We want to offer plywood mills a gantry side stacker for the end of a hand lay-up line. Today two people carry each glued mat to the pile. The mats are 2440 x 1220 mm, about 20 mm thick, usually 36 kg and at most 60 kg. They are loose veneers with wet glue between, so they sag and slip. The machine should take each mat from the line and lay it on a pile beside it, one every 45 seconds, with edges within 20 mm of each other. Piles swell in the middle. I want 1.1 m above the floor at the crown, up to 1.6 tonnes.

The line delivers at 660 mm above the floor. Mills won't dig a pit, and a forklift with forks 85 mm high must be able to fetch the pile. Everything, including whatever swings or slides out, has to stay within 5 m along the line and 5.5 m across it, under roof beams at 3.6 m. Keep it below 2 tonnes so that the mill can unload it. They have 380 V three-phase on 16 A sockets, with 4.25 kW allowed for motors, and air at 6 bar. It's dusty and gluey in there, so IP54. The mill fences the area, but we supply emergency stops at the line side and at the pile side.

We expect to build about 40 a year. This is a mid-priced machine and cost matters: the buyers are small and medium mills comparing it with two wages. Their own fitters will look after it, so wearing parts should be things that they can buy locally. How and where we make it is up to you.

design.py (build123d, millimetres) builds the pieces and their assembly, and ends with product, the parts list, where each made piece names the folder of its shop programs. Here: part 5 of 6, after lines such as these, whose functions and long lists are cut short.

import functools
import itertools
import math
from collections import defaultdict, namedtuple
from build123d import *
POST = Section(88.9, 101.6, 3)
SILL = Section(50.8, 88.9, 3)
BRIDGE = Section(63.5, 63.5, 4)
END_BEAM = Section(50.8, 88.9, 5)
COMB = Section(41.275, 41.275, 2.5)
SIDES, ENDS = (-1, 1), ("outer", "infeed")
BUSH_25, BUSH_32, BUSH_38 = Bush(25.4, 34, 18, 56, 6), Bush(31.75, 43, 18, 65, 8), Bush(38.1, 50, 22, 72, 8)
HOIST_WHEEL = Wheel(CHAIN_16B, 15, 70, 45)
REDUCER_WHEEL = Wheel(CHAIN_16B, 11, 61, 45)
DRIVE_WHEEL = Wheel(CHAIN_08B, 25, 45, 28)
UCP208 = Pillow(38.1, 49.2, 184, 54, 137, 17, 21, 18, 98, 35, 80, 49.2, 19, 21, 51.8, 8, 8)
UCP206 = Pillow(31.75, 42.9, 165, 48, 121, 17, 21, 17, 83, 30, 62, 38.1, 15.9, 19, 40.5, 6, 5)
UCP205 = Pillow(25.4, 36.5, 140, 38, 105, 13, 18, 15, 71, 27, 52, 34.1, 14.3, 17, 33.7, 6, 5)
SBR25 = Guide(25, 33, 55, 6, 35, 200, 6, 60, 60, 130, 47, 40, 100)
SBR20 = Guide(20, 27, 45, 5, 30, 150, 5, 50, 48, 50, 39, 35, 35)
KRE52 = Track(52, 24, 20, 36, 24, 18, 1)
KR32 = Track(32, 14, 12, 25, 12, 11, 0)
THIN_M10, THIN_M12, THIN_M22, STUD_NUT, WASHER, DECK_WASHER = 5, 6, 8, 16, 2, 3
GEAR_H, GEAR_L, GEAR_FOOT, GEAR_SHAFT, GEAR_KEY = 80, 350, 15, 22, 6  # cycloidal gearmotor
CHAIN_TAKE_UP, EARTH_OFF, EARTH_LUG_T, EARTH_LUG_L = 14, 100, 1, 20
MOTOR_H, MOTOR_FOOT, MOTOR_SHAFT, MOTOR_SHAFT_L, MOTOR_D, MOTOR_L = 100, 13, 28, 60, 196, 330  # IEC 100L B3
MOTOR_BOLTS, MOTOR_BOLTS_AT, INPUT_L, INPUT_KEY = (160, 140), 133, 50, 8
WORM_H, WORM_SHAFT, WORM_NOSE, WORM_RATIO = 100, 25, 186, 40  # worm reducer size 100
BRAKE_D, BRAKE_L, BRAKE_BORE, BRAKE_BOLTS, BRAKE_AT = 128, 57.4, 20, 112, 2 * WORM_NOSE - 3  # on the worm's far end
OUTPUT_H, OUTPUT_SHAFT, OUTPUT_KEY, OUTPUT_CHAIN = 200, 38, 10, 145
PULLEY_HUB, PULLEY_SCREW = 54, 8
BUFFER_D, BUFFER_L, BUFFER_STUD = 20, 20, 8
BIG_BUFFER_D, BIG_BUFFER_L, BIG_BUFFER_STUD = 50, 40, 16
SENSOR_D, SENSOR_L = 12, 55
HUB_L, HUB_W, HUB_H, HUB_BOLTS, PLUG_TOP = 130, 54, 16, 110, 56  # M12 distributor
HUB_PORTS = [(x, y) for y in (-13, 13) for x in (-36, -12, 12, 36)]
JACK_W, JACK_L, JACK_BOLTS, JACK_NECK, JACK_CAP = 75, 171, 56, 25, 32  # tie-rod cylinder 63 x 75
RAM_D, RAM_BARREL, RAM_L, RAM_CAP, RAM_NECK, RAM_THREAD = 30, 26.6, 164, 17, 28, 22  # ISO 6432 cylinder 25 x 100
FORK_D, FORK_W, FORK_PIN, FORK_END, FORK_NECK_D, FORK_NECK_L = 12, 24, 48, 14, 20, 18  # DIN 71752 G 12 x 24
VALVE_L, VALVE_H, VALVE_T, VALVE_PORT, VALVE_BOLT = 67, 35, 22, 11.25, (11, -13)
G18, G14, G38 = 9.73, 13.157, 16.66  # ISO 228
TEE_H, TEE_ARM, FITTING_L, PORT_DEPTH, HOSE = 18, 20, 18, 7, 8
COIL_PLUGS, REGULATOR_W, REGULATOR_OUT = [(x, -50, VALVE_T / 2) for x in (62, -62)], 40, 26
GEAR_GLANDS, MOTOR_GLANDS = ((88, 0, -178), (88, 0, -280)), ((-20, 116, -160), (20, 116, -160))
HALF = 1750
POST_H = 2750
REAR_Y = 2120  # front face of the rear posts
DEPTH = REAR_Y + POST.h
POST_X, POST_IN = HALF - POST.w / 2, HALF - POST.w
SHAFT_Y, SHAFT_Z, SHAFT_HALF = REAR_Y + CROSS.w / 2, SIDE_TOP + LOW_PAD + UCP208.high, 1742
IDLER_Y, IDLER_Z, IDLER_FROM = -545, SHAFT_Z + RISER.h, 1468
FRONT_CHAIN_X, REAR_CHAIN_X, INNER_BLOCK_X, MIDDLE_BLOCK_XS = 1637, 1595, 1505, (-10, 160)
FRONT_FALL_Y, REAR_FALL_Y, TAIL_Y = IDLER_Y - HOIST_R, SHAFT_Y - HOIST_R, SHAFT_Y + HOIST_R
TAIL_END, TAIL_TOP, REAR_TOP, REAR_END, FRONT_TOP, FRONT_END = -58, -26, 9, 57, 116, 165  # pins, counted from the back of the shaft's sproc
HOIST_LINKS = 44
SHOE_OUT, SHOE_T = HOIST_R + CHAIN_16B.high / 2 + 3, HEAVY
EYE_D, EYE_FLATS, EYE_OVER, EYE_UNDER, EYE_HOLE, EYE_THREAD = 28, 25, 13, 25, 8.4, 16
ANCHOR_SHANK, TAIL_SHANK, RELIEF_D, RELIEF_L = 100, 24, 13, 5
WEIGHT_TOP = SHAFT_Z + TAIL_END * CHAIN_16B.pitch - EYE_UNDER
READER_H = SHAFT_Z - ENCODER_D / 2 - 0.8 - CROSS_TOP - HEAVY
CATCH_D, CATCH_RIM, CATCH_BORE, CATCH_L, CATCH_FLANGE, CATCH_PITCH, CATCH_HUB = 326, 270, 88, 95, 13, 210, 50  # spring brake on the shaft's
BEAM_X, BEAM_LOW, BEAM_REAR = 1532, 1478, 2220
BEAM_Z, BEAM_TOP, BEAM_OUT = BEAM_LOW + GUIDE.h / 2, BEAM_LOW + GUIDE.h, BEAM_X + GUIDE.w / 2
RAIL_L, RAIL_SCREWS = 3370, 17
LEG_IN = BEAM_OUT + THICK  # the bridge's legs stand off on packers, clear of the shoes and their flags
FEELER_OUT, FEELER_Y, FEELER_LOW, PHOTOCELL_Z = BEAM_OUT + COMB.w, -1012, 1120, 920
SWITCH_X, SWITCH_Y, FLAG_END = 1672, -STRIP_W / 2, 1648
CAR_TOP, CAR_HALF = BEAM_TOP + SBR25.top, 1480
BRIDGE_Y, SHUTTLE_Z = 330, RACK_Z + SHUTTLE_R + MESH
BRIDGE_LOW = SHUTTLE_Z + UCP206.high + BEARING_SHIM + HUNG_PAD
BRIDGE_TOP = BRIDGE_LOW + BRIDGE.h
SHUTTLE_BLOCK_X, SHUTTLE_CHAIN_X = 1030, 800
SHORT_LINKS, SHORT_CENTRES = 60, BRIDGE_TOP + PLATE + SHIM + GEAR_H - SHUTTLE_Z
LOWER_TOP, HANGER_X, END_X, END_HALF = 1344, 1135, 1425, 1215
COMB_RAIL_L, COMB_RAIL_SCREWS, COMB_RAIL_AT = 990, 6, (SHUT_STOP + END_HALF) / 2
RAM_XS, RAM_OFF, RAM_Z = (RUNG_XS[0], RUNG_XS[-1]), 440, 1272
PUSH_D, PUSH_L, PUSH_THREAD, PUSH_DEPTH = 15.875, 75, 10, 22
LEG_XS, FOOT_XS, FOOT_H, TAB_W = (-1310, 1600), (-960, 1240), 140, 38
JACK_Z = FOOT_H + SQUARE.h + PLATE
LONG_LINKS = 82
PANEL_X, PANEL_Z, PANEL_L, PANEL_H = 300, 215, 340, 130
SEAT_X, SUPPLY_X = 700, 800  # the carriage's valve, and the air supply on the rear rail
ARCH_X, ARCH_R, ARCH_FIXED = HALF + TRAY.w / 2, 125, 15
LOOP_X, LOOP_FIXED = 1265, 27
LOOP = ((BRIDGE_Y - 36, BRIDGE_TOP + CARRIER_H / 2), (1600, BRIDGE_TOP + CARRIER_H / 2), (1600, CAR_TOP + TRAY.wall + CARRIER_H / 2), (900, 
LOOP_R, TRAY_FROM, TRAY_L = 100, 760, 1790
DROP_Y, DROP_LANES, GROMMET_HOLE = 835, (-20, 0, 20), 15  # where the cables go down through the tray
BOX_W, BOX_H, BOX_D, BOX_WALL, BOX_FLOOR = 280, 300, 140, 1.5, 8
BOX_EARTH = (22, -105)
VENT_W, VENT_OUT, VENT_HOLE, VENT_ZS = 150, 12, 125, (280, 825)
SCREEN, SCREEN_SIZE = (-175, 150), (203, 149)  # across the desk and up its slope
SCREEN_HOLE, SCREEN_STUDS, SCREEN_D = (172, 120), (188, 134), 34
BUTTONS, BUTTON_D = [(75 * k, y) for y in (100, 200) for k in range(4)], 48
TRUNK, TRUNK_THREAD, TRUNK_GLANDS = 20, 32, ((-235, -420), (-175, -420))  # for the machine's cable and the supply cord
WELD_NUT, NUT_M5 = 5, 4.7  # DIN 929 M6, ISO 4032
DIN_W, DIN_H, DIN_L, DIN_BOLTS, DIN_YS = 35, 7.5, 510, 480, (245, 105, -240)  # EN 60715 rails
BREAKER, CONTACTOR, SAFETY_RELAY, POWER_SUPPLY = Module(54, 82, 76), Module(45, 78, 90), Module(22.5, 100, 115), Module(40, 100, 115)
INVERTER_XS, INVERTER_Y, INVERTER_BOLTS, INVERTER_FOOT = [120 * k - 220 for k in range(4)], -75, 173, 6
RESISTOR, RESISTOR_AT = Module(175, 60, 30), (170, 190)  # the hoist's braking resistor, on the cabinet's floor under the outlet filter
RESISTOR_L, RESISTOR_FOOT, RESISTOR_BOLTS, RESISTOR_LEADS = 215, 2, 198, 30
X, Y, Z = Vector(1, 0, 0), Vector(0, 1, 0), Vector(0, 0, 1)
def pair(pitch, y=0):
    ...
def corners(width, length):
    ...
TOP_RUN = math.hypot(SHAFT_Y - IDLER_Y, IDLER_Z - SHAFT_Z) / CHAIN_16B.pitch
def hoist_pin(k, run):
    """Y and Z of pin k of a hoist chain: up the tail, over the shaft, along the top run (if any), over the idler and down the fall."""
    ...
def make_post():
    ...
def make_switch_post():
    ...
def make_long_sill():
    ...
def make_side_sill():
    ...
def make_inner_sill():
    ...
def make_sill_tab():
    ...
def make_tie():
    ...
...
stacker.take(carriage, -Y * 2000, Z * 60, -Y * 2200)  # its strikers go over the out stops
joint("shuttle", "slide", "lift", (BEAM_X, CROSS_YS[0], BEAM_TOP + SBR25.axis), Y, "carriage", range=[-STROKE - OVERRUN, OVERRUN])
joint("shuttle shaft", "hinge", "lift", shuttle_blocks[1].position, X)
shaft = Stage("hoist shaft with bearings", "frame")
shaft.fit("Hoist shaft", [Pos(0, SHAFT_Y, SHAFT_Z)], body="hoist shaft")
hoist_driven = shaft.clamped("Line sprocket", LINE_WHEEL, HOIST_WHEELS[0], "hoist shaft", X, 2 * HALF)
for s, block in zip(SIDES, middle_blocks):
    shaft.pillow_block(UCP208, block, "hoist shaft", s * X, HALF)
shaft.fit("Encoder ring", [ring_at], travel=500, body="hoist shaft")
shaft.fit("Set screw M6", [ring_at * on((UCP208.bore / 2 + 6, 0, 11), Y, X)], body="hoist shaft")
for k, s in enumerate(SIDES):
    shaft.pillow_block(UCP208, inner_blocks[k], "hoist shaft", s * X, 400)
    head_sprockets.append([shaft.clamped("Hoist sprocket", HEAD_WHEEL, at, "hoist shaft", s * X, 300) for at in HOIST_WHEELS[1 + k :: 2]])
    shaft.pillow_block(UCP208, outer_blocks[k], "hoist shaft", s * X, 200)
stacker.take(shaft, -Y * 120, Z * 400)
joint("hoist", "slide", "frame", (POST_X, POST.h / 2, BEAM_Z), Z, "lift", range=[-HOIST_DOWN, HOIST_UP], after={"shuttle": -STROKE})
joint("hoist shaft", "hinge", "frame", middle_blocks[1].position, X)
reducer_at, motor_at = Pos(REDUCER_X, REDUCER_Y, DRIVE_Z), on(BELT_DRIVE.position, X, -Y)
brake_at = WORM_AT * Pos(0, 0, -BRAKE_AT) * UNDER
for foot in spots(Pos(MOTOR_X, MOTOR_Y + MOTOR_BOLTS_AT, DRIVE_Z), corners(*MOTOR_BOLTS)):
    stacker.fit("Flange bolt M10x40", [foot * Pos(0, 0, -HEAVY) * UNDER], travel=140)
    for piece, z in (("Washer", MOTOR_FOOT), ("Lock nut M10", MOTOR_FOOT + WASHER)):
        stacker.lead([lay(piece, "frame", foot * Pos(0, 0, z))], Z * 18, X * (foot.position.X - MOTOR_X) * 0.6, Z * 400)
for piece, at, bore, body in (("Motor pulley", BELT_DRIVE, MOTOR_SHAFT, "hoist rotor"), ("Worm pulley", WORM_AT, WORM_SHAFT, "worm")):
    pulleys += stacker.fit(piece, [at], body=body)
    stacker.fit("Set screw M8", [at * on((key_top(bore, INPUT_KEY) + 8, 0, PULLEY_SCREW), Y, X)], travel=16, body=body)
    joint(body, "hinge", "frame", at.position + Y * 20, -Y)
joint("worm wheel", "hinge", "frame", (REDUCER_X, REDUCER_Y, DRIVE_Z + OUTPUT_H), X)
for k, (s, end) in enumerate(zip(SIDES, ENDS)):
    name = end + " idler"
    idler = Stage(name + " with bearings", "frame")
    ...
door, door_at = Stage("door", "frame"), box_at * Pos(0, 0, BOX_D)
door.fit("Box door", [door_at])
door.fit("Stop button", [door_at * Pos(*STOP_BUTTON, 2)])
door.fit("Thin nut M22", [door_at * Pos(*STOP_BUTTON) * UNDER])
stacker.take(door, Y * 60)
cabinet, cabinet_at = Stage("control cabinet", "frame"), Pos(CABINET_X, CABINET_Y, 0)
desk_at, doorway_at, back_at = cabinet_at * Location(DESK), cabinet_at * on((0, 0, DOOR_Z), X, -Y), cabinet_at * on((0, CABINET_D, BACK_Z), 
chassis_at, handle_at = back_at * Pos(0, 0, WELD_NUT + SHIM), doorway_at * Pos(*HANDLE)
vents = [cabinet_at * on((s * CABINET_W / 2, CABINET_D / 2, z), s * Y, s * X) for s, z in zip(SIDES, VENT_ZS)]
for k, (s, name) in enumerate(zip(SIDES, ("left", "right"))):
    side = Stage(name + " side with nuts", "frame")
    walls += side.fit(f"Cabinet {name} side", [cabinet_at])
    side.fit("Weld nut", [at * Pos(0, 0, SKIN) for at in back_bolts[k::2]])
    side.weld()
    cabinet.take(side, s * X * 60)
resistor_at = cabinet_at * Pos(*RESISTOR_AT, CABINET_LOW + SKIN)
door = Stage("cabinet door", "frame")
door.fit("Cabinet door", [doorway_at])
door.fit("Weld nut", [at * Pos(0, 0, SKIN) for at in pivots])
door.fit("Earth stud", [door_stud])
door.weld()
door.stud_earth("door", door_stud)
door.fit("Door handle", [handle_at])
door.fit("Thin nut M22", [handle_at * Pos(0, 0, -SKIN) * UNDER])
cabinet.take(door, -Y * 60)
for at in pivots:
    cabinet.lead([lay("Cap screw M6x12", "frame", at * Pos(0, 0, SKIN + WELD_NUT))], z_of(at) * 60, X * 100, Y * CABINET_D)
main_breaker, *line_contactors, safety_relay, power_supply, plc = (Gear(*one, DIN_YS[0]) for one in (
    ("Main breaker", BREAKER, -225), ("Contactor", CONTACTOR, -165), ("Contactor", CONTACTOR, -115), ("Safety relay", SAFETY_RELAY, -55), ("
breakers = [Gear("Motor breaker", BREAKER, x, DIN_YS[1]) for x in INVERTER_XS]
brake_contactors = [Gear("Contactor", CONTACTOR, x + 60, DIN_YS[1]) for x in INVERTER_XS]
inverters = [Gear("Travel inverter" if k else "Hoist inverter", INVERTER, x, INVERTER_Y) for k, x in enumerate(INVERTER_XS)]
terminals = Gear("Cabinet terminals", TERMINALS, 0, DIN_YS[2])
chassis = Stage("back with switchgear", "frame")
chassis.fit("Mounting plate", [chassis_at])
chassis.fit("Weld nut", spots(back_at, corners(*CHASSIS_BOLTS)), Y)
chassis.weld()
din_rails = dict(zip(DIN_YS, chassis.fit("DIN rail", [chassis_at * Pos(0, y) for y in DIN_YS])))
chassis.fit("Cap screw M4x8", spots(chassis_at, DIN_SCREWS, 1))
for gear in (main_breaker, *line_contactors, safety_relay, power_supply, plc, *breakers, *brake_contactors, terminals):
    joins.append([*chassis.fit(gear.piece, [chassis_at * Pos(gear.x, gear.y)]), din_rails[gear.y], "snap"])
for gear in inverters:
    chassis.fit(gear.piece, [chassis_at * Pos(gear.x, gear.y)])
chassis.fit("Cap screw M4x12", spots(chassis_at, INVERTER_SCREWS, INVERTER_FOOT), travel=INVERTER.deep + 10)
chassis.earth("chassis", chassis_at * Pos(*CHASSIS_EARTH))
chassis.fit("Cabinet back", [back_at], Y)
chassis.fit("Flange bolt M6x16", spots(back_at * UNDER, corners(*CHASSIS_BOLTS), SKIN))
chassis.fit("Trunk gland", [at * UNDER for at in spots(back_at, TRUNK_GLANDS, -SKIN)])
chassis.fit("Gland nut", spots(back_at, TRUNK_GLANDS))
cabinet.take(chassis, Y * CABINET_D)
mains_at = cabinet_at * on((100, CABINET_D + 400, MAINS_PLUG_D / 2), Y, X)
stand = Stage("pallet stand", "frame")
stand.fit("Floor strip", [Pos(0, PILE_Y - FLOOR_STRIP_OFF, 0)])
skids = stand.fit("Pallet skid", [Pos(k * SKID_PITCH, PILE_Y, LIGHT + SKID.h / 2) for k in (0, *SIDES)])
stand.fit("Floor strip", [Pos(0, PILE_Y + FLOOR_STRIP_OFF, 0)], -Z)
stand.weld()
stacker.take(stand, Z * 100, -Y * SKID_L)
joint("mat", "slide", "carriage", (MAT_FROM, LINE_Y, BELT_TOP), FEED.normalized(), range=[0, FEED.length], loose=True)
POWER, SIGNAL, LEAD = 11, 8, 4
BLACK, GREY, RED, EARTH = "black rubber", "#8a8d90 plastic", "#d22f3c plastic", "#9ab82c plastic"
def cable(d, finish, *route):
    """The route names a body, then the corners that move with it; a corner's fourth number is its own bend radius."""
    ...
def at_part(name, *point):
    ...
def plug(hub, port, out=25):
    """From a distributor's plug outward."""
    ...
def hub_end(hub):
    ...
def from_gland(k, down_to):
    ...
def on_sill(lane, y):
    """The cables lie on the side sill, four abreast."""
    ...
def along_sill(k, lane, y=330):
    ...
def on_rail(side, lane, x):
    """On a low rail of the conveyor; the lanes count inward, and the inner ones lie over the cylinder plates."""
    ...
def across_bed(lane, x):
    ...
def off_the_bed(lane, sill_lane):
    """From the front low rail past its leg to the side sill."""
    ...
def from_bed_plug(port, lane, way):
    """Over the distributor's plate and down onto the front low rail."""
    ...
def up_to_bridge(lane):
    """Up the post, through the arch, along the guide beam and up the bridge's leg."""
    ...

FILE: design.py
def over_to_carriage(lane, k):
    """From the bridge through the second carrier and its grommet to the back of the front cross beam."""
    x, top = LOOP_X + DROP_LANES[k], LOOP[0][1]
    return [(x + 190, BRIDGE_Y - BRIDGE.w / 2 - 14, BRIDGE_LOW + 28 + lane), (x + 100, LOOP[0][0] - 90 + lane, top), (x, LOOP[0][0] - 90 + lane, top),
            *[(x, y, z, LOOP_R) for y, z in LOOP[1:3]], "carriage", (x, DROP_Y, LOOP[-1][1], 3 * POWER), (x, DROP_Y, CAR_TOP - 42 - POWER * k)]


def onward(route, x):
    return [*route, (x, *route[-1][1:])]


def up_rear_post(k, y, lane):
    return [*from_gland(k, 880), (HALF + 7, y, 880), (HALF + 7, y, 2520 - lane), (HALF + 7, REAR_Y - 25, 2620 - lane), (POST_IN + 25, REAR_Y - 25, 2660 - lane),
            (POST_IN - 70, SHAFT_Y - lane, 2700 - lane), (POST_IN - 180, SHAFT_Y - lane, POST_H - 7)]


def ring_main(body, finish, tees, level, run_z, valve):
    """Joins like ports of four cylinders, and both arms of the valve's tee; each hose runs level for a way before it drops."""
    (left, right), (front, rear), z = (min(t.X for t in tees), max(t.X for t in tees)), (min(t.Y for t in tees), max(t.Y for t in tees)), tees[0].Z

    def inward(x, s, y):
        return [(x + s * TEE_ARM, y, z), (x + s * level, y, z), (x + s * (level + 45), y, run_z)]

    for x, s in ((left, -1), (right, 1)):
        cable(HOSE, finish, body, (x + s * TEE_ARM, front, z), (x + s * 60, front, z), (x + s * 60, rear, z), (x + s * TEE_ARM, rear, z))
    cable(HOSE, finish, body, *inward(left, 1, rear), *inward(right, -1, rear)[::-1])
    v, arm, port = valve.position + z_of(valve) * TEE_H, Plane(valve).x_dir, z_of(valve)
    cable(HOSE, finish, body, *inward(left, 1, front), (v.X - 90, front, run_z), v - arm * 190, v - arm * TEE_ARM)
    cable(HOSE, finish, body, *inward(right, -1, front), (v.X + 130, front, run_z), v - arm * 190 + port * 65, v + arm * 55 + port * 65, v + arm * 55, v + arm * TEE_ARM)


for s, end in zip(SIDES, ENDS):
    for x, pin, wheel, y, z in ((REAR_CHAIN_X, hoist_pin(REAR_END, 0), "hoist shaft", SHAFT_Y, SHAFT_Z), (FRONT_CHAIN_X, hoist_pin(FRONT_END, TOP_RUN), end + " idler", IDLER_Y, IDLER_Z)):
        cable(14, "blackened steel", "lift", (s * x, pin.X, pin.Y + EYE_OVER), "frame", (s * x, pin.X, z), wheel, (s * x, y, z))
        cable(14, "blackened steel", "hoist shaft", (s * x, SHAFT_Y, SHAFT_Z), "frame", (s * x, TAIL_Y, SHAFT_Z), end + " weight", (s * x, TAIL_Y, WEIGHT_TOP + EYE_UNDER + EYE_OVER))

for d, *points in ((14, (-BOX_W / 2, 35, BOX_D / 2), (-BOX_W / 2 + 45, 45, BOX_D / 2), (-70, 125, 50), (30, 125, 30), (30, ROW_Y + ROW_H / 2, 30)), (6, (*STOP_BUTTON, BOX_D - 46), (*STOP_BUTTON, 65), (60, 80, 30), (60, ROW_Y + ROW_H / 2, 30))):
    cable(d, BLACK, "frame", *[(box_at * Pos(*point)).position for point in points])  # connector and stop button to the terminals
gland = at_part("shuttle motor", *GEAR_GLANDS[0])
route = onward([*along_sill(4, 0), *up_to_bridge(-21)], SHUTTLE_CHAIN_X + 70)
cable(POWER, BLACK, *route, (*route[-1][:2], gland.Z), (route[-1][0], gland.Y, gland.Z), gland)
gland = at_part("comb motor", *GEAR_GLANDS[1])
route = onward([*along_sill(3, 1), *up_to_bridge(-9), *over_to_carriage(-9, 0)], gland.X + 200)
cable(POWER, BLACK, *route, gland + X * 130, gland)
cable(SIGNAL, GREY, *onward([*along_sill(8, 2), *up_to_bridge(2), *over_to_carriage(2, 1)], hub_end("carriage")[0].X + 80), *hub_end("carriage"))
route = [*along_sill(2, 3), *up_to_bridge(20)][:-1]
cable(SIGNAL, GREY, *route, (*route[-1][:2], BRIDGE_TOP + 25), *hub_end("bridge"))
cable(SIGNAL, GREY, *along_sill(7, 5), (HALF + HUB_H / 2, POST.h + 50, 170), (HALF + HUB_H / 2, hub_end("post")[0].Y, 320), hub_end("post")[1])
end = hub_end("bed")
cable(SIGNAL, GREY, *along_sill(1, 4)[:-1], *off_the_bed(0, 4)[::-1], on_rail(-1, 0, end[0].X + 70), *end)
gland = at_part("conveyor motor", *GEAR_GLANDS[0])
y, z = DEPTH - SILL.w / 2, SILL.h + 6
cable(POWER, BLACK, *from_gland(6, 840), (HALF - 25, DEPTH + 7, 700), (HALF - 25, DEPTH + 7, 200), (POST_IN - 60, DEPTH + 7, 150), (POST_IN - 200, y, z), (gland.X, y, z), (gland.X, y - 100, gland.Z), gland)
gland, second = ((motor_at * Pos(*at)).position for at in MOTOR_GLANDS)
coil = (brake_at * Pos(-BRAKE_D / 2, 0, BRAKE_L - 15)).position
cable(6, BLACK, "frame", second, (second.X, coil.Y, second.Z), coil - X * 100, coil)
cable(POWER, BLACK, *up_rear_post(0, SHAFT_Y + 20, 0), (gland.X, SHAFT_Y, POST_H - 7), (gland.X, REAR_Y - 70, POST_H - 7), (gland.X, REAR_Y - 70, gland.Z), gland)
catch_lead = (catch_at * Pos(0, -CATCH_RIM / 2, 60)).position
cable(6, BLACK, *from_gland(9, 900), (HALF - 5, DEPTH + 78, 900), (HALF + 7, DEPTH - 16, 960), (HALF + 7, DEPTH - 16, 2480), catch_lead - Z * 180, catch_lead)
outlet = (reader_at * Pos(0, -10, READER_H / 2)).position
cable(SIGNAL, GREY, *up_rear_post(5, SHAFT_Y, 12), (outlet.X, SHAFT_Y - 12, POST_H - 7), (outlet.X, REAR_Y - 40, POST_H - 7), (outlet.X, REAR_Y - 40, outlet.Z), outlet)

for port, name in enumerate(("high switch", "pick switch", "low switch")):
    start, outlet = plug("post", port), outlets[name]
    cable(LEAD, GREY, "frame", *start, (start[1].X, SWITCH_Y, start[1].Z), (outlet.X + 25 + 6 * port, SWITCH_Y, start[1].Z), outlet + X * (25 + 6 * port), outlet)
for port, coil in enumerate(COIL_PLUGS):
    outlet, start = at_part("deck valve", *coil), plug("bed", port)
    low = outlet.Z - 30 - 8 * port
    cable(LEAD, GREY, "frame", *start, (start[1].X, start[1].Y, low), (outlet.X + 40, outlet.Y - 20, low), (outlet.X, outlet.Y, low), outlet)
outlet = outlets["mat photocell"]
corner = on_rail(-1, 1, outlet.X + 60)
cable(LEAD, GREY, *from_bed_plug(4, 1, -1), corner, (outlet.X, outlet.Y, corner[2]), outlet)
for port, name in ((3, "down switch"), (6, "front up switch")):
    outlet, start = outlets[name], plug("bed", port)
    cable(LEAD, GREY, "frame", *start, (outlet.X, outlet.Y - 6 * port - 10, start[1].Z), outlet - Y * (6 * port + 10), outlet)
outlet = outlets["rear up switch"]
cable(LEAD, GREY, *from_bed_plug(5, 0, -1), *across_bed(0, LEG_XS[0] + 40), on_rail(1, 0, outlet.X - 60), outlet + Vector(0, 30, -150), outlet + Y * 30, outlet)
outlet = at_part("dump valve", *COIL_PLUGS[0])
x = SUPPLY_X - PANEL_L / 2 - 20
cable(LEAD, GREY, *from_bed_plug(2, 2, 1), *across_bed(2, LEG_XS[1] - 32), on_rail(1, 2, x), (x, outlet.Y, outlet.Z), (x, outlet.Y, outlet.Z - 35), outlet - Z * 35, outlet)
beside, outside, low = BEAM_OUT + LEAD, LEG_IN + BRIDGE.w + LEAD, BEAM_LOW - 6
for k, name in enumerate(SHUTTLE_SWITCHES):
    outlet, start = outlets[name], plug("bridge", k + 1, 40 - 6 * k)
    y, way = BRIDGE_Y + 15 - 10 * k, math.copysign(100, outlet.Y - BRIDGE_Y)
    cable(LEAD, GREY, "lift", *start, (outside, y, start[1].Z), (outside, y, low), (beside, y + way, low), (beside, outlet.Y, low), (outlet.X + 20, outlet.Y, low + 40), outlet + X * 20, outlet)
outlet, start, y = outlets["pile photocell"], plug("bridge", 0), BRIDGE_Y - (BRIDGE.w + LEAD) / 2
tail, behind = outlet + z_of(photocell_at) * 25, FEELER_Y + (COMB.h + LEAD) / 2
cable(LEAD, GREY, "lift", *start, (start[1].X - 30, y - 3, start[1].Z), (start[1].X - 30, y, BRIDGE_LOW + 30), (-outside, y, BRIDGE_LOW + 30), (-outside, y, low),
      (-beside, BRIDGE_Y - 100, low), (-beside, behind, low), (-FEELER_OUT, behind, FEELER_LOW), (-FEELER_OUT, behind, tail.Z + 70, 60), (tail.X - 10, behind, tail.Z + 25), tail, outlet)
for k, (port, name) in enumerate(((3, "open switch"), (4, "shut switch"))):
    outlet, start = outlets[name], plug("carriage", port, 14)
    x, y, z = HANGER_X + 6 * k, CROSS_YS[0] + 160 + 6 * k, LOWER_TOP - END_BEAM.h - 8  # down behind the hangers and under the end beam, clear of the out stop
    cable(LEAD, GREY, "carriage", *start, (start[1].X, y, start[1].Z), (RAM_XS[1], y, CAR_TOP - 50), (x, y, CAR_TOP - 50), (x, y - 120, LOWER_TOP + 100), (x, y - 120, z), (END_X, y - 120, z),
          (END_X, outlet.Y, z), (outlet.X + 20, outlet.Y, z), outlet + X * 20, outlet)
outlet, start = (reed_at * Pos(REED_OUT, 0, REED_L / 2)).position, plug("carriage", 2, 14)
cable(LEAD, GREY, "carriage", *start, (start[1].X, outlet.Y, start[1].Z), (outlet.X, outlet.Y, start[1].Z), outlet)
for port, coil in enumerate(COIL_PLUGS):
    outlet, start = at_part("hold-down valve", *coil), plug("carriage", port, 14 + 6 * port)
    cable(LEAD, GREY, "carriage", *start, (outlet.X, outlet.Y - 13, start[1].Z), outlet - Y * 13, outlet)
for name in ("conveyor motor", "shuttle motor", "comb motor"):
    box, ring = at_part(name, EARTH_OFF, -38, -229), outlets[name + " earth"].position
    cable(LEAD, EARTH, next(one["on"] for one in joints if one["name"] == name), box, (box.X, box.Y, ring.Z), ring)
cable(LEAD, EARTH, "frame", at_part("portal earth", 0, 0, 0), (box_at * Pos(BOX_EARTH[0], ROW_Y - 17.5, BOX_WALL + 3)).position)
cable(LEAD, EARTH, "frame", *[(box_at * Pos(110, y, z)).position for y, z in ((ROW_Y + ROW_H / 2, 30), (60, 30), (60, BOX_D))])  # to the door


def on_chassis(x, y, z=30):
    return (chassis_at * Pos(x, y, z)).position


def terminal(gear, side, x=0, out=0, z=30):
    """On the top (1) or the underside (-1) of a piece of switchgear."""
    return on_chassis(gear.x + x, gear.y + side * (gear.size.h / 2 + out), z)


def wire(d, finish, start, end, lane=None):
    """Straight, or across the mounting plate at the lane's height."""
    across = [(at.X, at.Y, on_chassis(0, lane).Z) for at in (start, end)] if lane else []
    cable(d, finish, "frame", start, *across, end)


def out_of_cabinet(k):
    """From the terminals through a gland in the back, and down to the floor."""
    x, y = TRUNK_GLANDS[k]
    outside = on_chassis(x, y, -150)
    return ["frame", terminal(terminals, -1, x), (*on_chassis(x, y, 130), 3 * TRUNK), outside, (outside.X, outside.Y + 80, TRUNK / 2)]


# The cabinet's wiring
OVER, BETWEEN, OVER_INVERTERS = DIN_YS[0] + 75, (DIN_YS[0] + DIN_YS[1]) / 2, INVERTER_Y + 115
PAST_INVERTER, PAST_CONTACTOR, OVER_RAILS = 12, CONTACTOR.w / 2 + 5, DIN_H + 5
hood = (box_at * Location(CONNECTOR_SEAT) * Pos(0, 0, CONNECTOR_L)).position
cable(TRUNK, BLACK, *out_of_cabinet(0), (HALF + TRUNK, 900, TRUNK / 2), (HALF + TRUNK, hood.Y - 300, TRUNK / 2), (hood.X + 100, hood.Y, TRUNK / 2), hood + X * 100, hood)
route, end = out_of_cabinet(1), mains_at.position
cable(TRUNK, BLACK, *route, (route[-1][0], end.Y, TRUNK / 2), end - X * 100, end)
cable(SIGNAL, BLACK, "frame", terminal(terminals, 1, -240), on_chassis(-240, -195), on_chassis(-275, -165), on_chassis(-275, OVER), on_chassis(main_breaker.x, OVER), terminal(main_breaker, 1))
wire(6, BLACK, terminal(main_breaker, -1, 10), terminal(line_contactors[0], -1), BETWEEN + 5)

wire(6, BLACK, *(terminal(one, 1) for one in line_contactors), OVER)
wire(LEAD, BLACK, terminal(main_breaker, -1, -15, z=50), terminal(power_supply, -1, z=50), BETWEEN)
for one, x in ((safety_relay, 5), (plc, -75)):
    wire(LEAD, GREY, terminal(power_supply, 1, math.copysign(10, one.x)), terminal(one, 1, x), OVER)
for one in line_contactors:
    wire(LEAD, GREY, terminal(safety_relay, 1, -5, z=45), terminal(one, 1, 15, z=45), OVER)
for breaker, brake, inverter in zip(breakers, brake_contactors, inverters):
    wire(6, BLACK, terminal(line_contactors[1], -1, -15, z=20), terminal(breaker, 1, 10, z=20), BETWEEN)
    wire(6, BLACK, terminal(breaker, -1, -18), terminal(inverter, 1, -18))
    wire(6, BLACK, terminal(inverter, -1, 20), terminal(terminals, 1, inverter.x + 20))
    wire(LEAD, BLACK, terminal(breaker, -1, 15), terminal(brake, -1, -15), OVER_INVERTERS)
    wire(LEAD, BLACK, terminal(brake, -1), terminal(terminals, 1, brake.x))
    wire(LEAD, GREY, terminal(plc, -1, z=40), terminal(brake, 1, z=40), BETWEEN)
    wire(LEAD, GREY, terminal(plc, -1, 70, z=45), terminal(inverter, 1, 25, z=45), OVER_INVERTERS)
for s in SIDES:  # from the hoist inverter's brake chopper to the resistor, and back
    end = (resistor_at * Pos(-RESISTOR.w / 2, s * RESISTOR_LEADS / 2, RESISTOR.deep / 2)).position
    start, below = (terminal(inverters[0], -1, -20, out, chassis_at.position.Y - end.Y) for out in (0, 30))
    cable(LEAD, BLACK, "frame", start, below, (end.X - 60, end.Y, below.Z), end - X * 60, end)
end, (start, below) = (resistor_at * Pos(-RESISTOR.w / 2, 0, RESISTOR.deep / 2)).position, (terminal(terminals, -1, out=out) for out in (0, 30))
cable(LEAD, GREY, "frame", start, below, (start.X, end.Y, end.Z), end)  # its thermal switch, on two cores
wire(SIGNAL, GREY, terminal(plc, -1, 80), terminal(terminals, 1, plc.x + 80))
for s, one, finish in ((-1, safety_relay, GREY), (1, power_supply, BLACK)):  # both channels of the stop circuit; neutral and earth
    low, high = (brake_contactors[1].x + s * off for off in (PAST_INVERTER, PAST_CONTACTOR))
    way = ((low, OVER_INVERTERS - 15), (high, OVER_INVERTERS + 15), (high, BETWEEN - 20), (one.x, BETWEEN + 10))
    cable(6, finish, "frame", terminal(terminals, 1, low, z=OVER_RAILS), *[on_chassis(x, y, OVER_RAILS) for x, y in way], terminal(one, -1, z=OVER_RAILS))
wire(LEAD, GREY, terminal(safety_relay, -1, z=60), terminal(plc, -1, -75, z=60), BETWEEN)
for k, (spot, deep) in enumerate([*((spot, BUTTON_D - LEGEND_T) for spot in BUTTONS), (SCREEN, SCREEN_D)]):
    end = terminal(safety_relay, 1, z=60) if k == 3 else terminal(plc, 1, 15 * k - 50, z=55)
    cable(LEAD, GREY, "frame", *[(desk_at * Pos(*spot, -deep - way)).position for way in (0, 25)], end + Z * 35, end)
outlet, end = (vents[0] * Pos(0, VENT_HOLE / 2 - 0.5, -45)).position, terminal(power_supply, 1, z=70)
cable(LEAD, GREY, "frame", outlet, (outlet.X, outlet.Y, end.Z + 20), end + Z * 20, end)
for name, x in (("door", -140), ("shell", -120), ("chassis", 60)):
    cable(LEAD, EARTH, "frame", *[at_part(name + " earth", -way, 0, 0) for way in (0, 25)], terminal(terminals, -1, x, 30), terminal(terminals, -1, x))

VALVE_IN, REGULATOR_END = (0, -VALVE_H / 2 - FITTING_L, VALVE_T / 2), REGULATOR_W / 2 + FITTING_L
outlet, inlet = at_part("regulator", REGULATOR_END, 0, REGULATOR_OUT), at_part("dump valve", *VALVE_IN)
cable(HOSE, RED, "frame", outlet, outlet - X * 45, (outlet.X - 45, outlet.Y, inlet.Z - 70), inlet - Z * 70, inlet)
outlet, tee = at_part("dump valve", -VALVE_PORT, VALVE_H / 2 + FITTING_L, VALVE_T / 2), at_part("hold-down regulator", REGULATOR_W / 2 + TEE_H, 0, REGULATOR_OUT)
cable(HOSE, RED, "frame", outlet, outlet + Z * 50, outlet + Vector(60, -55, 50), on_rail(1, 4, outlet.X + 200), *across_bed(4, LEG_XS[1] - 42)[::-1], on_rail(-1, 4, tee.X + 200),
      tee + Vector(30, 70, 70), tee + Z * 70, tee + Z * TEE_ARM)
inlet = at_part("deck valve", *VALVE_IN)
cable(HOSE, RED, "frame", tee - Z * TEE_ARM, (tee.X, tee.Y, inlet.Z - 70), inlet - Z * 70, inlet)
outlet, inlet = at_part("hold-down regulator", -REGULATOR_END, 0, REGULATOR_OUT), at_part("hold-down valve", *VALVE_IN)
route = ["frame", outlet, outlet - X * 80, on_rail(-1, 3, outlet.X - 80), *off_the_bed(3, 6), on_sill(6, 330)]
cable(HOSE, BLACK, *route, *up_to_bridge(11), *over_to_carriage(11, 2), (inlet.X, DROP_Y, inlet.Z), inlet)
for stage, kind, places, ports, valve, level, run_z, finish, *way_in in ((conveyor, "Deck", jacks, JACK_PORTS, "deck valve", 60, JACK_Z + 6, RED),
                                                                         (carriage, "Hold-down", rams, RAM_PORTS, "hold-down valve", 95, RAM_Z + 4, BLACK, PAST_RACK, Z * 450)):
    for k, (port, outlet) in enumerate(zip(ports, VALVE_OUTLETS[:: 1 if stage is conveyor else -1])):
        for seat in (at * Location(port) for at in places):
            stage.lead([lay(kind + " tee", stage.body, seat)], z_of(seat) * 12, *way_in)
        tees = [(at * Location(port) * Pos(0, 0, TEE_H)).position for at in places]
        ring_main(stage.body, finish, tees, level, run_z + 10 * k, outlets[valve] * Location(outlet))

# ================================================================ pieces
GREEN, ORANGE, BLUE = "#4a5638 paint", "#d4502a paint", "#2f4f73 paint"
STEEL, S355, DC01, C45, IRON, ALUMINIUM = "mild steel S235", "structural steel S355", "steel DC01", "steel C45", "cast iron", "aluminium"
SAME_SHAPE = {"Comb shaft pad": "Tall pad", "Comb motor plate": "Gearmotor plate", "Comb switch bracket": "Sensor bracket", "Out stop": "Home stop"}
BRIGHT = {"Hoist shaft": C45, "Idler shaft": C45, "Shuttle shaft": C45, "Comb shaft": C45, "Weight rod": C45, "Chain anchor": C45, "Tail eye": C45, "Push rod": C45,
          "Drive drum shaft": STEEL, "Tail drum shaft": STEEL, "Drum tube": STEEL, "Drum disc": STEEL, "Tine": S355, "Nut bar": STEEL, "Motor shim": STEEL,
          "Bearing shim": STEEL, "Wedge washer": STEEL}
CABINET_GREY, DARK = "#b9bab4 paint", "#2e2c2b paint"
OWN_FINISH = {"Levelling block": "#b8323c paint", "Pallet skid": DARK, "Floor strip": DARK, "Mounting plate": "zinc steel"}


def made(name):
    """The carriage and what it carries are orange, the cabinet grey, the rest green unless it has its own finish; what runs or is threaded stays bright, as do the tines and shims."""
    orange = any(f"{name}-1" in bodies[body] for body in ("carriage", "front comb", "rear comb", "hold-down"))
    folder = SAME_SHAPE.get(name, name).lower().replace(" ", "_").replace("-", "_")
    if name.startswith("Cabinet"):
        return {"folder": folder, "material": DC01, "finish": CABINET_GREY}
    return {"folder": folder, "material": BRIGHT.get(name, STEEL), "finish": "steel" if name in BRIGHT else OWN_FINISH.get(name, ORANGE if orange else GREEN)}


def bought(name, grams, finish="steel", material="steel", *threads, **more):
    return {"bought": name, "grams": grams, "finish": finish, "material": material, **({"threads": list(threads)} if threads else {}), **more}


def thread(male, d, pitch, start, end, seat=Plane.XY):
    return {"male": male, "d": d, "pitch": pitch, "from": list(seat.from_local_coords((0, 0, start))), "to": list(seat.from_local_coords((0, 0, end)))}


COARSE = {6: 1, 8: 1.25, 10: 1.5, 12: 1.75, 16: 2}


def flange_bolt(d, length, grams):
    return bought(f"hex flange bolt M{d} x {length}, class 8.8, zinc plated, DIN 6921", grams, "zinc steel", "steel", thread(True, d, COARSE[d], -2 * COARSE[d], -length))


def hub_screw(d, start, hub, z):
    return thread(False, d, COARSE[d], start, hub / 2, Plane((0, 0, z), Y, X))


def keyed_sprocket(name, grams, wheel, bore, key):
    return bought(name, grams, "blackened steel", C45, hub_screw(min(key, 8), key_top(bore, key) + 0.3, wheel.hub, wheel.long / 2))


def inner_ring(name, grams, size):
    return bought(name, grams, "steel", "steel", thread(False, size.grub, COARSE[size.grub], size.bore / 2, size.rim / 2, Plane((0, size.ring - size.short - size.end, 0))))


def bush_block(name, grams, guide):
    return bought(name, grams, ALUMINIUM, ALUMINIUM, *[thread(False, 6, 1, 0, -14, Plane((x, y, guide.top))) for x, y in corners(guide.bolts_x, guide.bolts_y)])


def air_ports(d, seats):
    return [thread(False, d, 0.907 if d == G18 else 1.337, 0, -PORT_DEPTH - 1, seat) for seat in seats]


def fitting(name, grams, d):
    return bought(name, grams, "#30343a plastic", "brass", thread(True, d, 0.907 if d == G18 else 1.337, 0, -PORT_DEPTH))


def desk_unit(name, grams, finish):
    return bought(name, grams, finish, "PA6", thread(True, 22, 1.5, 0, -14))


def chain(name, grams):
    return bought(name, grams, "blackened steel")


def clamp_bush(bush, torque, grams):
    return bought(f"keyless clamp bush {bush.bore} x {bush.outside}, self-centring, {bush.screws} screws M6, {torque} N m", grams, "steel", C45)


HOIST_CHAIN = "roller chain 16B-1, simplex, cut to length"
LARGE_BLOCK, SHUTTLE_BLOCK, SMALL_BLOCK = (f"pillow block bearing {size}" for size in ("UCP208-24, bore 38.1", "UCP206-20, bore 31.75", "UCP205-16, bore 25.4"))
TRAVEL_MOTOR, COMB_MOTOR = (f"cycloidal gear motor {kw} kW 380 V, 17:1, with spring brake" for kw in (0.75, 0.55))
HOIST_MOTOR, REDUCER = "three-phase motor IEC 100L B3, 2.2 kW 380 V, 4 poles", f"worm gear reducer WPA 100, {WORM_RATIO}:1, with a spring brake of 16 N m on the worm's second end"
CATCH_BRAKE = "spring-applied brake 800 N m, flange mounted, hub bore 50, IP54, with dust band, end cap and fast rectifier"
DECK_CYLINDER, ROUND_CYLINDER = "tie-rod air cylinder 63 x 75, 1870 N at 6 bar", "air cylinder ISO 6432, 25 x 100, nose mounted, 295 N at 6 bar"
POST_ROLLER, RACK_ROLLER, BED_ROLLER = "track roller bearing KRE52 PP, eccentric", "track roller bearing KR32 PP", "conveyor roller 50 x 1240, ball bearings, axle 12 with flats"
ARCH_CARRIER, LOOP_CARRIER = (f"cable carrier drag chain 42 x 55, radius {r}" for r in (ARCH_R, LOOP_R))
ENCLOSURE = "steel terminal enclosure 280 x 300 x 140, IP55, with door, two-tier terminal rail and 64-pole supply plug and socket"
DOOR_LOCK, SWITCHGEAR = "cabinet lever handle with lock and screwed-on tongue, M22 body", "#d5d7d6 plastic"
BOUGHT = {
    "Flange bolt M6x16": flange_bolt(6, 16, 8.2),
    "Flange bolt M6x20": flange_bolt(6, 20, 8.9),
    "Flange bolt M8x12": flange_bolt(8, 12, 14.5),
    "Flange bolt M8x20": flange_bolt(8, 20, 17.1),
    "Flange bolt M10x25": flange_bolt(10, 25, 30.1),
    "Flange bolt M10x30": flange_bolt(10, 30, 32.6),
    "Flange bolt M10x40": flange_bolt(10, 40, 37.6),
    "Flange bolt M12x30": flange_bolt(12, 30, 49.5),
    "Flange bolt M12x35": flange_bolt(12, 35, 53.1),
    "Flange bolt M12x55": flange_bolt(12, 55, 67.5),
    **{f"Cap screw {size}": {"bought": f"ISO4762 {size}"} for size in ("M4x8", "M4x12", "M4x20", "M4x30", "M5x8", "M5x12", "M6x12")},
    **{f"Nut {size}": {"bought": f"ISO4032 {size}"} for size in ("M5", "M10", "M12", "M16")},
    **{f"Lock nut {size}": {"bought": f"ISO7040 {size}"} for size in ("M10", "M12")},
    "Washer": {"bought": "ISO7089 M10"},
    "Deck washer": {"bought": "ISO7089 M16"},
    "Rod lock nut": {"bought": "ISO4035 M10x1.25"},
    "Thrust screw": {"bought": "ISO4017 M16x80"},
    "Take-up screw": {"bought": "ISO4017 M10x60"},
    "Set screw M6": {"bought": "ISO4026 M6x6"},
    "Set screw M8": {"bought": "ISO4026 M8x8"},
    "Levelling screw": {"bought": "ISO4017 M16x80"},
    "Fork bolt": {"bought": "ISO4017 M12x40"},
    "Keeper rod": {"bought": "ROD M12x190"},
    "Deck nut": {"bought": "ISO4032 M16x1.5"},
    "Sensor nut": {"bought": "ISO4035 M12x1"},
    "Rack roller nut": {"bought": "ISO4032 M12x1.5"},
    "Post roller nut": bought("hexagon nut M20 x 1.5, DIN 934", 60, "zinc steel", "steel", thread(False, KRE52.stud, 1.5, 0, STUD_NUT)),
    "Thin nut M22": bought("thin hexagon nut M22 x 1.5", 25, "zinc steel", "steel", thread(False, 22, 1.5, 0, THIN_M22)),
    "Clamp bush 25": clamp_bush(BUSH_25, 440, 330),
    "Clamp bush 32": clamp_bush(BUSH_32, 740, 440),
    "Clamp bush 38": clamp_bush(BUSH_38, 890, 550),
    "Idler key": bought("parallel key DIN6885 A 10 x 8 x 32, steel C45", 18.75, "steel", C45),
    "Buffer": bought("rubber stop buffer 20 x 20, stud M6 x 8", 14, BLACK, "rubber", thread(True, 6, 1, 0, -BUFFER_STUD)),
    "Shuttle buffer": bought("polyurethane stop buffer 50 x 40, 50 J, stud M10 x 16", 130, BLACK, "rubber", thread(True, 10, 1.5, 0, -BIG_BUFFER_STUD)),
    "Grip strip": bought("self-adhesive rubber strip NR 25 x 3, 2760 long", 240, BLACK, "rubber"),
    "Large pillow block": bought(LARGE_BLOCK, 1721, "#39452e paint", IRON),
    "Large inner ring": inner_ring(LARGE_BLOCK, 279, UCP208),
    "Shuttle pillow block": bought(SHUTTLE_BLOCK, 1130, "#39452e paint", IRON),
    "Shuttle inner ring": inner_ring(SHUTTLE_BLOCK, 140, UCP206),
    "Small pillow block": bought(SMALL_BLOCK, 715, "#39452e paint", IRON),
    "Comb pillow block": bought(SMALL_BLOCK, 715, ORANGE, IRON),
    "Small inner ring": inner_ring(SMALL_BLOCK, 86, UCP205),
    "Shuttle rail": bought(f"supported round rail SBR25 x {RAIL_L}, hardened", 18000, "chrome"),
    "Comb rail": bought(f"supported round rail SBR20 x {COMB_RAIL_L}, hardened", 3450, "chrome"),
    "Shuttle block": bush_block("open linear ball bearing block SBR25L, with two self-aligning high-load bushes 25 x 40 and wipers, C 6000 N", 900, SBR25),
    "Comb block": bush_block("open linear ball bearing block SBR20UU", 200, SBR20),
    "Post roller stud": bought(POST_ROLLER, 180, "steel", "steel", thread(True, KRE52.stud, 1.5, -KRE52.seat_long, -KRE52.long)),
    "Post roller": bought(POST_ROLLER, 280),
    "Rack roller stud": bought(RACK_ROLLER, 40, "steel", "steel", thread(True, KR32.stud, 1.5, -11, -KR32.long)),
    "Rack roller": bought(RACK_ROLLER, 60),
    "Roller axle": bought(BED_ROLLER, 1150, "zinc steel"),
    "Roller shell": bought(BED_ROLLER, 2350, "zinc steel"),
    "Conveyor belt": bought("conveyor belt with a laced joint, PVC on polyester fabric, 50 x 3, 6720 long", 1250, "#22302c plastic", "fabric"),
    "V-belt": bought("V-belt A, 13 x 8, inside length 900", 98, BLACK, "rubber", flexible=True),
    "Motor pulley": bought("V-belt pulley SPA 100, 2 grooves, bore 28 with keyway", 1700, "#2b2d2b paint", IRON, hub_screw(8, key_top(MOTOR_SHAFT, INPUT_KEY) + 0.3, PULLEY_HUB, PULLEY_SCREW)),
    "Worm pulley": bought("V-belt pulley SPA 125, 2 grooves, bore 25 with keyway", 2600, "#2b2d2b paint", IRON, hub_screw(8, key_top(WORM_SHAFT, INPUT_KEY) + 0.3, PULLEY_HUB, PULLEY_SCREW)),
    "Hoist sprocket": bought("sprocket 16B-1, 15 teeth, hardened, bore 50", 1200, "blackened steel", C45),
    "Line sprocket": bought("sprocket 16B-1, 15 teeth, hardened, long hub, bore 50", 1650, "blackened steel", C45),

    "Idler sprocket": keyed_sprocket("sprocket 16B-1, 15 teeth, hardened, bore 38.1 with keyway", 1900, HOIST_WHEEL, UCP208.bore, OUTPUT_KEY),
    "Reducer sprocket": keyed_sprocket("sprocket 16B-1, 11 teeth, hardened, bore 38 with keyway", 990, REDUCER_WHEEL, OUTPUT_SHAFT, OUTPUT_KEY),
    "Gearmotor sprocket": keyed_sprocket("sprocket 08B-1, 25 teeth, hardened, bore 22 with keyway", 620, DRIVE_WHEEL, GEAR_SHAFT, GEAR_KEY),
    "Driven sprocket": bought("sprocket 08B-1, 25 teeth, hardened, bore 34", 620, "blackened steel", C45),
    "Bridge sprocket": bought("sprocket 08B-1, 25 teeth, hardened, bore 43", 540, "blackened steel", C45),
    "Shuttle sprocket": bought("sprocket 10B-1, 19 teeth faced to 6 wide, hardened, bore 43", 470, "blackened steel", C45),
    "Comb sprocket": bought("sprocket 10B-1, 13 teeth faced to 6 wide, hardened, bore 34", 210, "blackened steel", C45),
    "Front chain fall": chain(HOIST_CHAIN, 3360),
    "Front chain run": chain(HOIST_CHAIN, 9740),
    "Rear chain fall": chain(HOIST_CHAIN, 3290),
    "Rear chain run": chain(HOIST_CHAIN, 2400),
    "Chain tail": chain(HOIST_CHAIN, 2190),
    "Reducer chain": chain(f"roller chain 16B-1, simplex, {HOIST_LINKS} pitches", 3010),
    "Short chain": chain(f"roller chain 08B-1, loop of {SHORT_LINKS} pitches with a connecting link", 530),
    "Drum chain": chain(f"roller chain 08B-1, loop of {LONG_LINKS} pitches with a connecting link", 720),
    "Shuttle rack": bought("roller chain 10B-1, straight side plates, 141 pitches", 2300, ORANGE),
    "Comb rack": bought("roller chain 10B-1, straight side plates, 45 pitches", 740, ORANGE),
    "Travel gearmotor": bought(TRAVEL_MOTOR, 21000, BLUE, IRON),
    "Travel gearmotor shaft": bought(TRAVEL_MOTOR, 660),
    "Comb gearmotor": bought(COMB_MOTOR, 19500, BLUE, IRON),
    "Comb gearmotor shaft": bought(COMB_MOTOR, 660),
    "Hoist motor housing": bought(HOIST_MOTOR, 14000, "#3d4640 paint", ALUMINIUM),
    "Hoist motor rotor": bought(HOIST_MOTOR, 7500),
    "Hoist motor cowl": bought(HOIST_MOTOR, 700, "#3d4640 paint"),
    "Reducer case": bought(REDUCER, 29000, GREEN, IRON),
    "Reducer worm": bought(REDUCER, 2700),
    "Reducer wheel": bought(REDUCER, 7500),
    "Worm brake": bought(REDUCER, 3500, "blackened steel"),
    "Catch brake": bought(CATCH_BRAKE, 36000, "blackened steel"),
    "Catch brake hub": bought(CATCH_BRAKE, 4000),
    "Deck cylinder": bought(DECK_CYLINDER, 1300, ALUMINIUM, ALUMINIUM, *air_ports(G38, JACK_PORTS), *[thread(False, 8, 1.25, 0, 14, Plane((x, y, 0))) for x, y in corners(JACK_BOLTS, JACK_BOLTS)]),
    "Deck cylinder rod": bought(DECK_CYLINDER, 600, "chrome", "steel", thread(True, 16, 1.5, JACK_L + JACK_NECK, JACK_L + JACK_NECK + 32)),
    "Hold-down cylinder": bought(ROUND_CYLINDER, 213, ALUMINIUM, ALUMINIUM, *air_ports(G18, RAM_PORTS), thread(True, 22, 1.5, 0, -RAM_THREAD)),
    "Hold-down cylinder rod": bought(ROUND_CYLINDER, 137, "chrome", "steel", thread(True, PUSH_THREAD, 1.25, -RAM_NECK, -RAM_NECK - RAM_THREAD)),
    "Fork": bought("fork head DIN 71752 G 12 x 24, M12", 121, ORANGE, "steel", thread(False, FORK_D, COARSE[FORK_D], FORK_PIN, FORK_W)),
    "Valve": bought("solenoid air valve 4V230C-08, 5/3, closed middle, 24 V DC, with plugs, hand overrides and exhaust throttles", 360, "#26282b paint", ALUMINIUM, *air_ports(G14, [VALVE_INLET, *VALVE_OUTLETS])),
    "Dump valve": bought("solenoid air valve 3V210-08, 3/2, vents at rest, 24 V DC, with plug and silencer", 200, "#26282b paint", ALUMINIUM, *air_ports(G14, [VALVE_INLET, VALVE_OUTLETS[0]])),
    "Regulator": bought("air filter regulator G1/4 with gauge and bracket, 10 bar", 290, "#26282b paint", ALUMINIUM, *air_ports(G14, REGULATOR_PORTS)),
    "Hold-down regulator": bought("air filter regulator G1/4 with gauge and bracket, 10 bar, with back flow, set to 2 bar", 290, "#26282b paint", ALUMINIUM, *air_ports(G14, REGULATOR_PORTS)),
    "Push-in fitting": fitting("push-in pneumatic fitting G1/4, 8 mm tube, straight, 10 bar", 15, G14),
    "Valve tee": fitting("push-in pneumatic branch tee G1/4, 8 mm tube, 10 bar", 24, G14),
    "Deck tee": fitting("push-in pneumatic branch tee G3/8, 8 mm tube, 10 bar", 32, G38),
    "Hold-down tee": fitting("push-in pneumatic branch tee G1/8, 8 mm tube, 10 bar", 19, G18),
    "Proximity switch": bought("inductive proximity sensor M12, 4 mm, 24 V DC, PNP", 30, "chrome", "brass", thread(True, SENSOR_D, 1, 0, SENSOR_L - 8)),
    "Photocell": bought("diffuse photoelectric sensor M12, background suppression, range set to 290 mm, 24 V DC, PNP", 30, "chrome", "brass", thread(True, SENSOR_D, 1, 0, SENSOR_L - 8)),
    "Distributor": bought("sensor junction box, 8 M12 sockets and terminals, 24 V", 160, "#26282b plastic", "PA6", *[thread(False, 12, 1, 0, -10, Plane((x, y, HUB_H))) for x, y in HUB_PORTS]),
    "Sensor plug": bought("M12 connector plug, A-coded, 4 poles", 15, "#26282b plastic", "PA6", thread(True, 12, 1, 0, -8)),
    "Socket cap": bought("M12 blanking cap", 1, "#26282b plastic", "PA6", thread(True, 12, 1, 0, -8)),
    "Reed switch": bought("cylinder reed switch 24 V DC", 3, "#26282b plastic", "PA6"),
    "Switch clip": bought("spring clip for a switch on a 25 mm cylinder", 1.5, "#26282b plastic", "POM", flexible=True),
    "Earth lug": bought("ring terminal M5 for 2.5 mm2, tinned", 1.5, "zinc steel", "copper"),
    "Grommet": bought("push-in rubber grommet, hole 15, bore 12, for 4 mm plate", 1, BLACK, "rubber"),
    "Encoder ring": bought("magnetic pole ring 81, bore 38.1", 190, ALUMINIUM, ALUMINIUM, hub_screw(6, UCP208.bore / 2, 56, 11)),
    "Encoder reader": bought("incremental magnetic encoder reading head, 24 V DC", 45, "#26282b plastic", "PA6"),
    "Terminal box": bought(ENCLOSURE, 4500, "#b9bcbb paint", "steel", *[thread(False, 20, 1.5, 0, -BOX_FLOOR, seat) for seat in GLAND_SEATS]),
    "Box door": bought(ENCLOSURE, 1300, "#b9bcbb paint"),
    "Terminal row": bought(ENCLOSURE, 520, GREY, "PA6"),
    "Connector": bought(ENCLOSURE, 600, "#7c8083 paint", ALUMINIUM),
    "Gland": bought("nylon cable gland M20 x 1.5", 15, GREY, "PA6", thread(True, 20, 1.5, 0, -BOX_FLOOR)),
    "Stop button": desk_unit("emergency stop button 22 mm, 40 mm head, twist release, 2 NC", 60, "#c8201a plastic"),
    "Push button": desk_unit("flush push button for a 22 mm hole, metal bezel, 1 NO, 24 V DC", 36, "chrome"),
    "Selector": desk_unit("hand/auto selector switch for a 22 mm hole, 1 NO, 24 V DC", 40, "#26282b plastic"),
    **{f"{colour} lamp": desk_unit(f"{colour.lower()} LED pilot lamp for a 22 mm hole, 24 V DC", 20, f"{shade} plastic") for colour, shade in (("Green", "#1fb877"), ("Red", "#a81e2c"), ("Yellow", "#f2c21c"))},
    "Legend holder": bought("legend plate holder 30 x 50, for a 22 mm unit", 2, "#26282b plastic", "PA6"),
    "Touch panel": bought("touch panel 7 inch, 24 V DC, on four studs M5", 600, "#3a3d42 plastic", "ABS", *[thread(True, 5, 0.8, 0, -10, Plane((x, y, 0))) for x, y in corners(*SCREEN_STUDS)]),
    "Filter fan": bought("filter fan 150 x 150, snap-in, cut-out 125, 24 V DC 6 W, 60 m3/h, IP54", 420, "#d8d5cb plastic", "ABS"),
    "Outlet filter": bought("louvred outlet filter 150 x 150, snap-in, cut-out 125, IP54", 180, "#d8d5cb plastic", "ABS"),
    "Door handle": bought(DOOR_LOCK, 300, "chrome", "zinc", thread(True, 22, 1.5, 0, -14)),
    "Door tongue": bought(DOOR_LOCK, 21, "zinc steel"),
    "Door seal": bought("self-adhesive EPDM foam strip 12 x 12, 2860 long", 60, BLACK, "foam"),
    "Pivot washer": bought("nylon spacer washer 6.4 x 12 x 3", 0.3, "white plastic", "PA6"),
    "Weld nut": bought("hexagon weld nut M6, DIN 929, unplated", 3, "steel", STEEL, thread(False, 6, 1, 0, WELD_NUT)),
    "Earth stud": bought("weld stud M5 x 12, ISO 13918 PT", 2, "steel", STEEL, thread(True, 5, 0.8, 1, 12)),
    "DIN rail": bought(f"top-hat mounting rail 35 x 7.5, EN 60715, {DIN_L} long", 180, "zinc steel"),
    "Main breaker": bought("miniature circuit breaker, 3 poles, C16, 400 V, main switch", 350, SWITCHGEAR, "PA6"),
    "Motor breaker": bought("miniature circuit breaker, 3 poles, C10, 400 V", 350, SWITCHGEAR, "PA6"),
    "Contactor": bought("contactor, 3 poles, 18 A 400 V, coil 24 V DC", 370, SWITCHGEAR, "PA6"),
    "Safety relay": bought("safety relay, two channels, 24 V DC", 190, "#e3c21c plastic", "PA6"),
    "Power supply": bought("rail power supply 230 V to 24 V DC, 96 W, limited to 4 A", 450, ALUMINIUM, ALUMINIUM),
    "Controller": bought("programmable controller, 24 V DC, 32 inputs with a fast counter, 24 outputs, RS-485", 650, "#3a3d42 plastic", "ABS"),
    "Cabinet terminals": bought("row of 80 rail terminal blocks 4 mm2, 32 A, with earth terminals and end clamps", 780, GREY, "PA6"),
    "Hoist inverter": bought("frequency inverter 2.2 kW, 380 V three-phase, 5.5 A, RS-485, with brake chopper", 1400, "#3a3d42 plastic", "ABS"),
    "Braking resistor": bought("braking resistor 250 ohm, 300 W, in an aluminium case 215 x 60 x 30, with leads and thermal switch", 700, ALUMINIUM, ALUMINIUM),
    "Travel inverter": bought("frequency inverter 0.75 kW, 380 V three-phase, 2.5 A, RS-485", 1300, "#3a3d42 plastic", "ABS"),
    "Trunk gland": bought("nylon cable gland M32 x 1.5", 35, GREY, "PA6", thread(True, TRUNK_THREAD, 1.5, 0, -11)),
    "Gland nut": bought("nylon lock nut M32 x 1.5 for a gland", 5, GREY, "PA6", thread(False, TRUNK_THREAD, 1.5, 0, 7)),
    "Supply plug": bought("industrial plug IEC 60309, 16 A 400 V, 3P + N + earth", 190, "#c8201a plastic", "PA6"),
    "Arch carrier strand": bought(ARCH_CARRIER, 1000, "#1b1c20 plastic", "PA6"),
    "Arch carrier bend": bought(ARCH_CARRIER, 1950, "#1b1c20 plastic", "PA6"),
    "Loop carrier bend": bought(LOOP_CARRIER, 1800, "#1b1c20 plastic", "PA6"),
    "Loop carrier strand": bought(LOOP_CARRIER, 800, "#1b1c20 plastic", "PA6"),
    "Pile": bought("pile of 30 glued veneer mats", 1070000, "beech", "plywood", prop=True),
    "Mat": bought("glued veneer mat 2440 x 1220", 36000, "beech", "plywood", prop=True),
}
pieces = {name: BOUGHT.get(name) or made(name) for name in layout}
pieces["Tail eye"]["threads"] = [thread(True, EYE_THREAD, 2, -EYE_UNDER - RELIEF_L, -EYE_UNDER - TAIL_SHANK)]
pieces["Tail weight"]["threads"] = [thread(False, EYE_THREAD, 2, 0, -TAIL_SHANK - 4, Plane((x, 0, 0))) for x, _ in pair(FRONT_CHAIN_X - REAR_CHAIN_X)]
pieces["Chain anchor"]["threads"] = [thread(True, EYE_THREAD, 2, -EYE_UNDER - RELIEF_L, -EYE_UNDER - ANCHOR_SHANK)]
pieces["Keeper shoe"]["threads"] = [thread(False, 12, 1.75, 0, SHOE_T)]
AXES = ("hoist", "shuttle", "combs", "hold-down", "deck", "conveyor")
shapes = {}


def copies(name, piece):
    placed = [place * piece for place in layout[name]]
    shapes.update({f"{name}-{k + 1}": shape for k, shape in enumerate(placed)})
    return placed


def seams():
    """The pieces of a weldment are welded wherever one butts against another."""
    for members in weldments:
        boxes = {name: shapes[name].bounding_box() for name in members}
        for a, b in itertools.combinations(members, 2):
            shared = sorted(min(p, q) - max(u, v) for p, q, u, v in zip(boxes[a].max, boxes[b].max, boxes[a].min, boxes[b].min))
            if shared[0] > -0.01 and shared[1] > 2 and shapes[a].distance(shapes[b]) < 0.25:
                yield [b, a, "weld"]


if __name__ == "__main__":
    assembly = Compound(children=[
        *copies("Long sill", make_long_sill()),  # Long sill
        *copies("Post", make_post()),  # Post
        *copies("Switch post", make_switch_post()),  # Switch post
        *copies("Side sill", make_side_sill()),  # Side sill
        *copies("Inner sill", make_inner_sill()),  # Inner sill
        *copies("Sill tab", make_sill_tab()),  # Sill tab
        *copies("Tie", make_tie()),  # Tie
        *copies("Top side beam", make_top_side_beam()),  # Top side beam
        *copies("Top beam cap", make_top_beam_cap()),  # Top beam cap
        *copies("Top cross beam", make_top_cross_beam()),  # Top cross beam
        *copies("Tip stub", make_tip_stub()),  # Tip stub
        *copies("Tip brace", make_tip_brace()),  # Tip brace
        *copies("Bearer", make_bearer()),  # Bearer
        *copies("Cross bearer", make_cross_bearer()),  # Cross bearer
        *copies("Reducer bed", make_reducer_bed()),  # Reducer bed
        *copies("Motor bed", make_motor_bed()),  # Motor bed
        *copies("Idler riser", make_idler_riser()),  # Idler riser
        *copies("Low pad", make_low_pad()),  # Low pad
        *copies("High pad", make_high_pad()),  # High pad
        *copies("Levelling block", make_levelling_block()),  # Levelling block
        *copies("Screw block", make_screw_block()),  # Screw block
        *copies("Hoist stop", make_hoist_stop()),  # Hoist stop
        *copies("Keeper leg", make_keeper_leg()),  # Keeper leg
        *copies("Keeper bar", make_keeper_bar()),  # Keeper bar
        *copies("Rod lug", make_rod_lug()),  # Rod lug
        *copies("Catch seat", make_catch_seat()),  # Catch seat
        *copies("Catch plate", make_catch_plate()),  # Catch plate
        *copies("Reader pad", make_reader_pad()),  # Reader pad
        *copies("Slotted strip", make_slotted_strip()),  # Slotted strip
        *copies("Carrier trough", make_carrier_trough()),  # Carrier trough
        *copies("Box plate", make_box_plate()),  # Box plate
        *copies("Conveyor cross tube", make_conveyor_cross_tube()),  # Conveyor cross tube
        *copies("Conveyor leg", make_conveyor_leg()),  # Conveyor leg
        *copies("Conveyor low rail", make_conveyor_low_rail()),  # Conveyor low rail
        *copies("Conveyor foot", make_conveyor_foot()),  # Conveyor foot
        *copies("Conveyor cleat", make_conveyor_cleat()),  # Conveyor cleat
        *copies("Cylinder plate", make_cylinder_plate()),  # Cylinder plate
        *copies("Outrigger", make_outrigger()),  # Outrigger
        *copies("Gearmotor plate", make_gearmotor_plate()),  # Gearmotor plate
        *copies("Conveyor side", make_conveyor_side()),  # Conveyor side
        *copies("Drum gusset", make_drum_gusset()),  # Drum gusset
        *copies("Tall pad", make_tall_pad()),  # Tall pad
        *copies("Take-up post", make_take_up_post()),  # Take-up post
        *copies("Take-up spacer", make_take_up_spacer()),  # Take-up spacer
        *copies("Take-up plate", make_take_up_plate()),  # Take-up plate
        *copies("Belt guide pin", make_belt_guide_pin()),  # Belt guide pin
        *copies("Roller tab", make_roller_tab()),  # Roller tab
        *copies("Valve panel", make_valve_panel()),  # Valve panel
        *copies("Distributor plate", make_distributor_plate()),  # Distributor plate
        *copies("Sensor bracket", make_sensor_bracket()),  # Sensor bracket
        *copies("Nut bar", make_nut_bar()),  # Nut bar
        *copies("Deck rail", make_deck_rail()),  # Deck rail
        *copies("Deck rung", make_deck_rung()),  # Deck rung
        *copies("Deck lug", make_deck_lug()),  # Deck lug
        *copies("Deck pin", make_deck_pin()),  # Deck pin
        *copies("Deck flag", make_deck_flag()),  # Deck flag
        *copies("Drive drum shaft", make_drive_drum_shaft()),  # Drive drum shaft
        *copies("Drum disc", make_drum_disc()),  # Drum disc
        *copies("Drum tube", make_drum_tube()),  # Drum tube
        *copies("Tail drum shaft", make_tail_drum_shaft()),  # Tail drum shaft
        *copies("Motor shim", make_motor_shim()),  # Motor shim
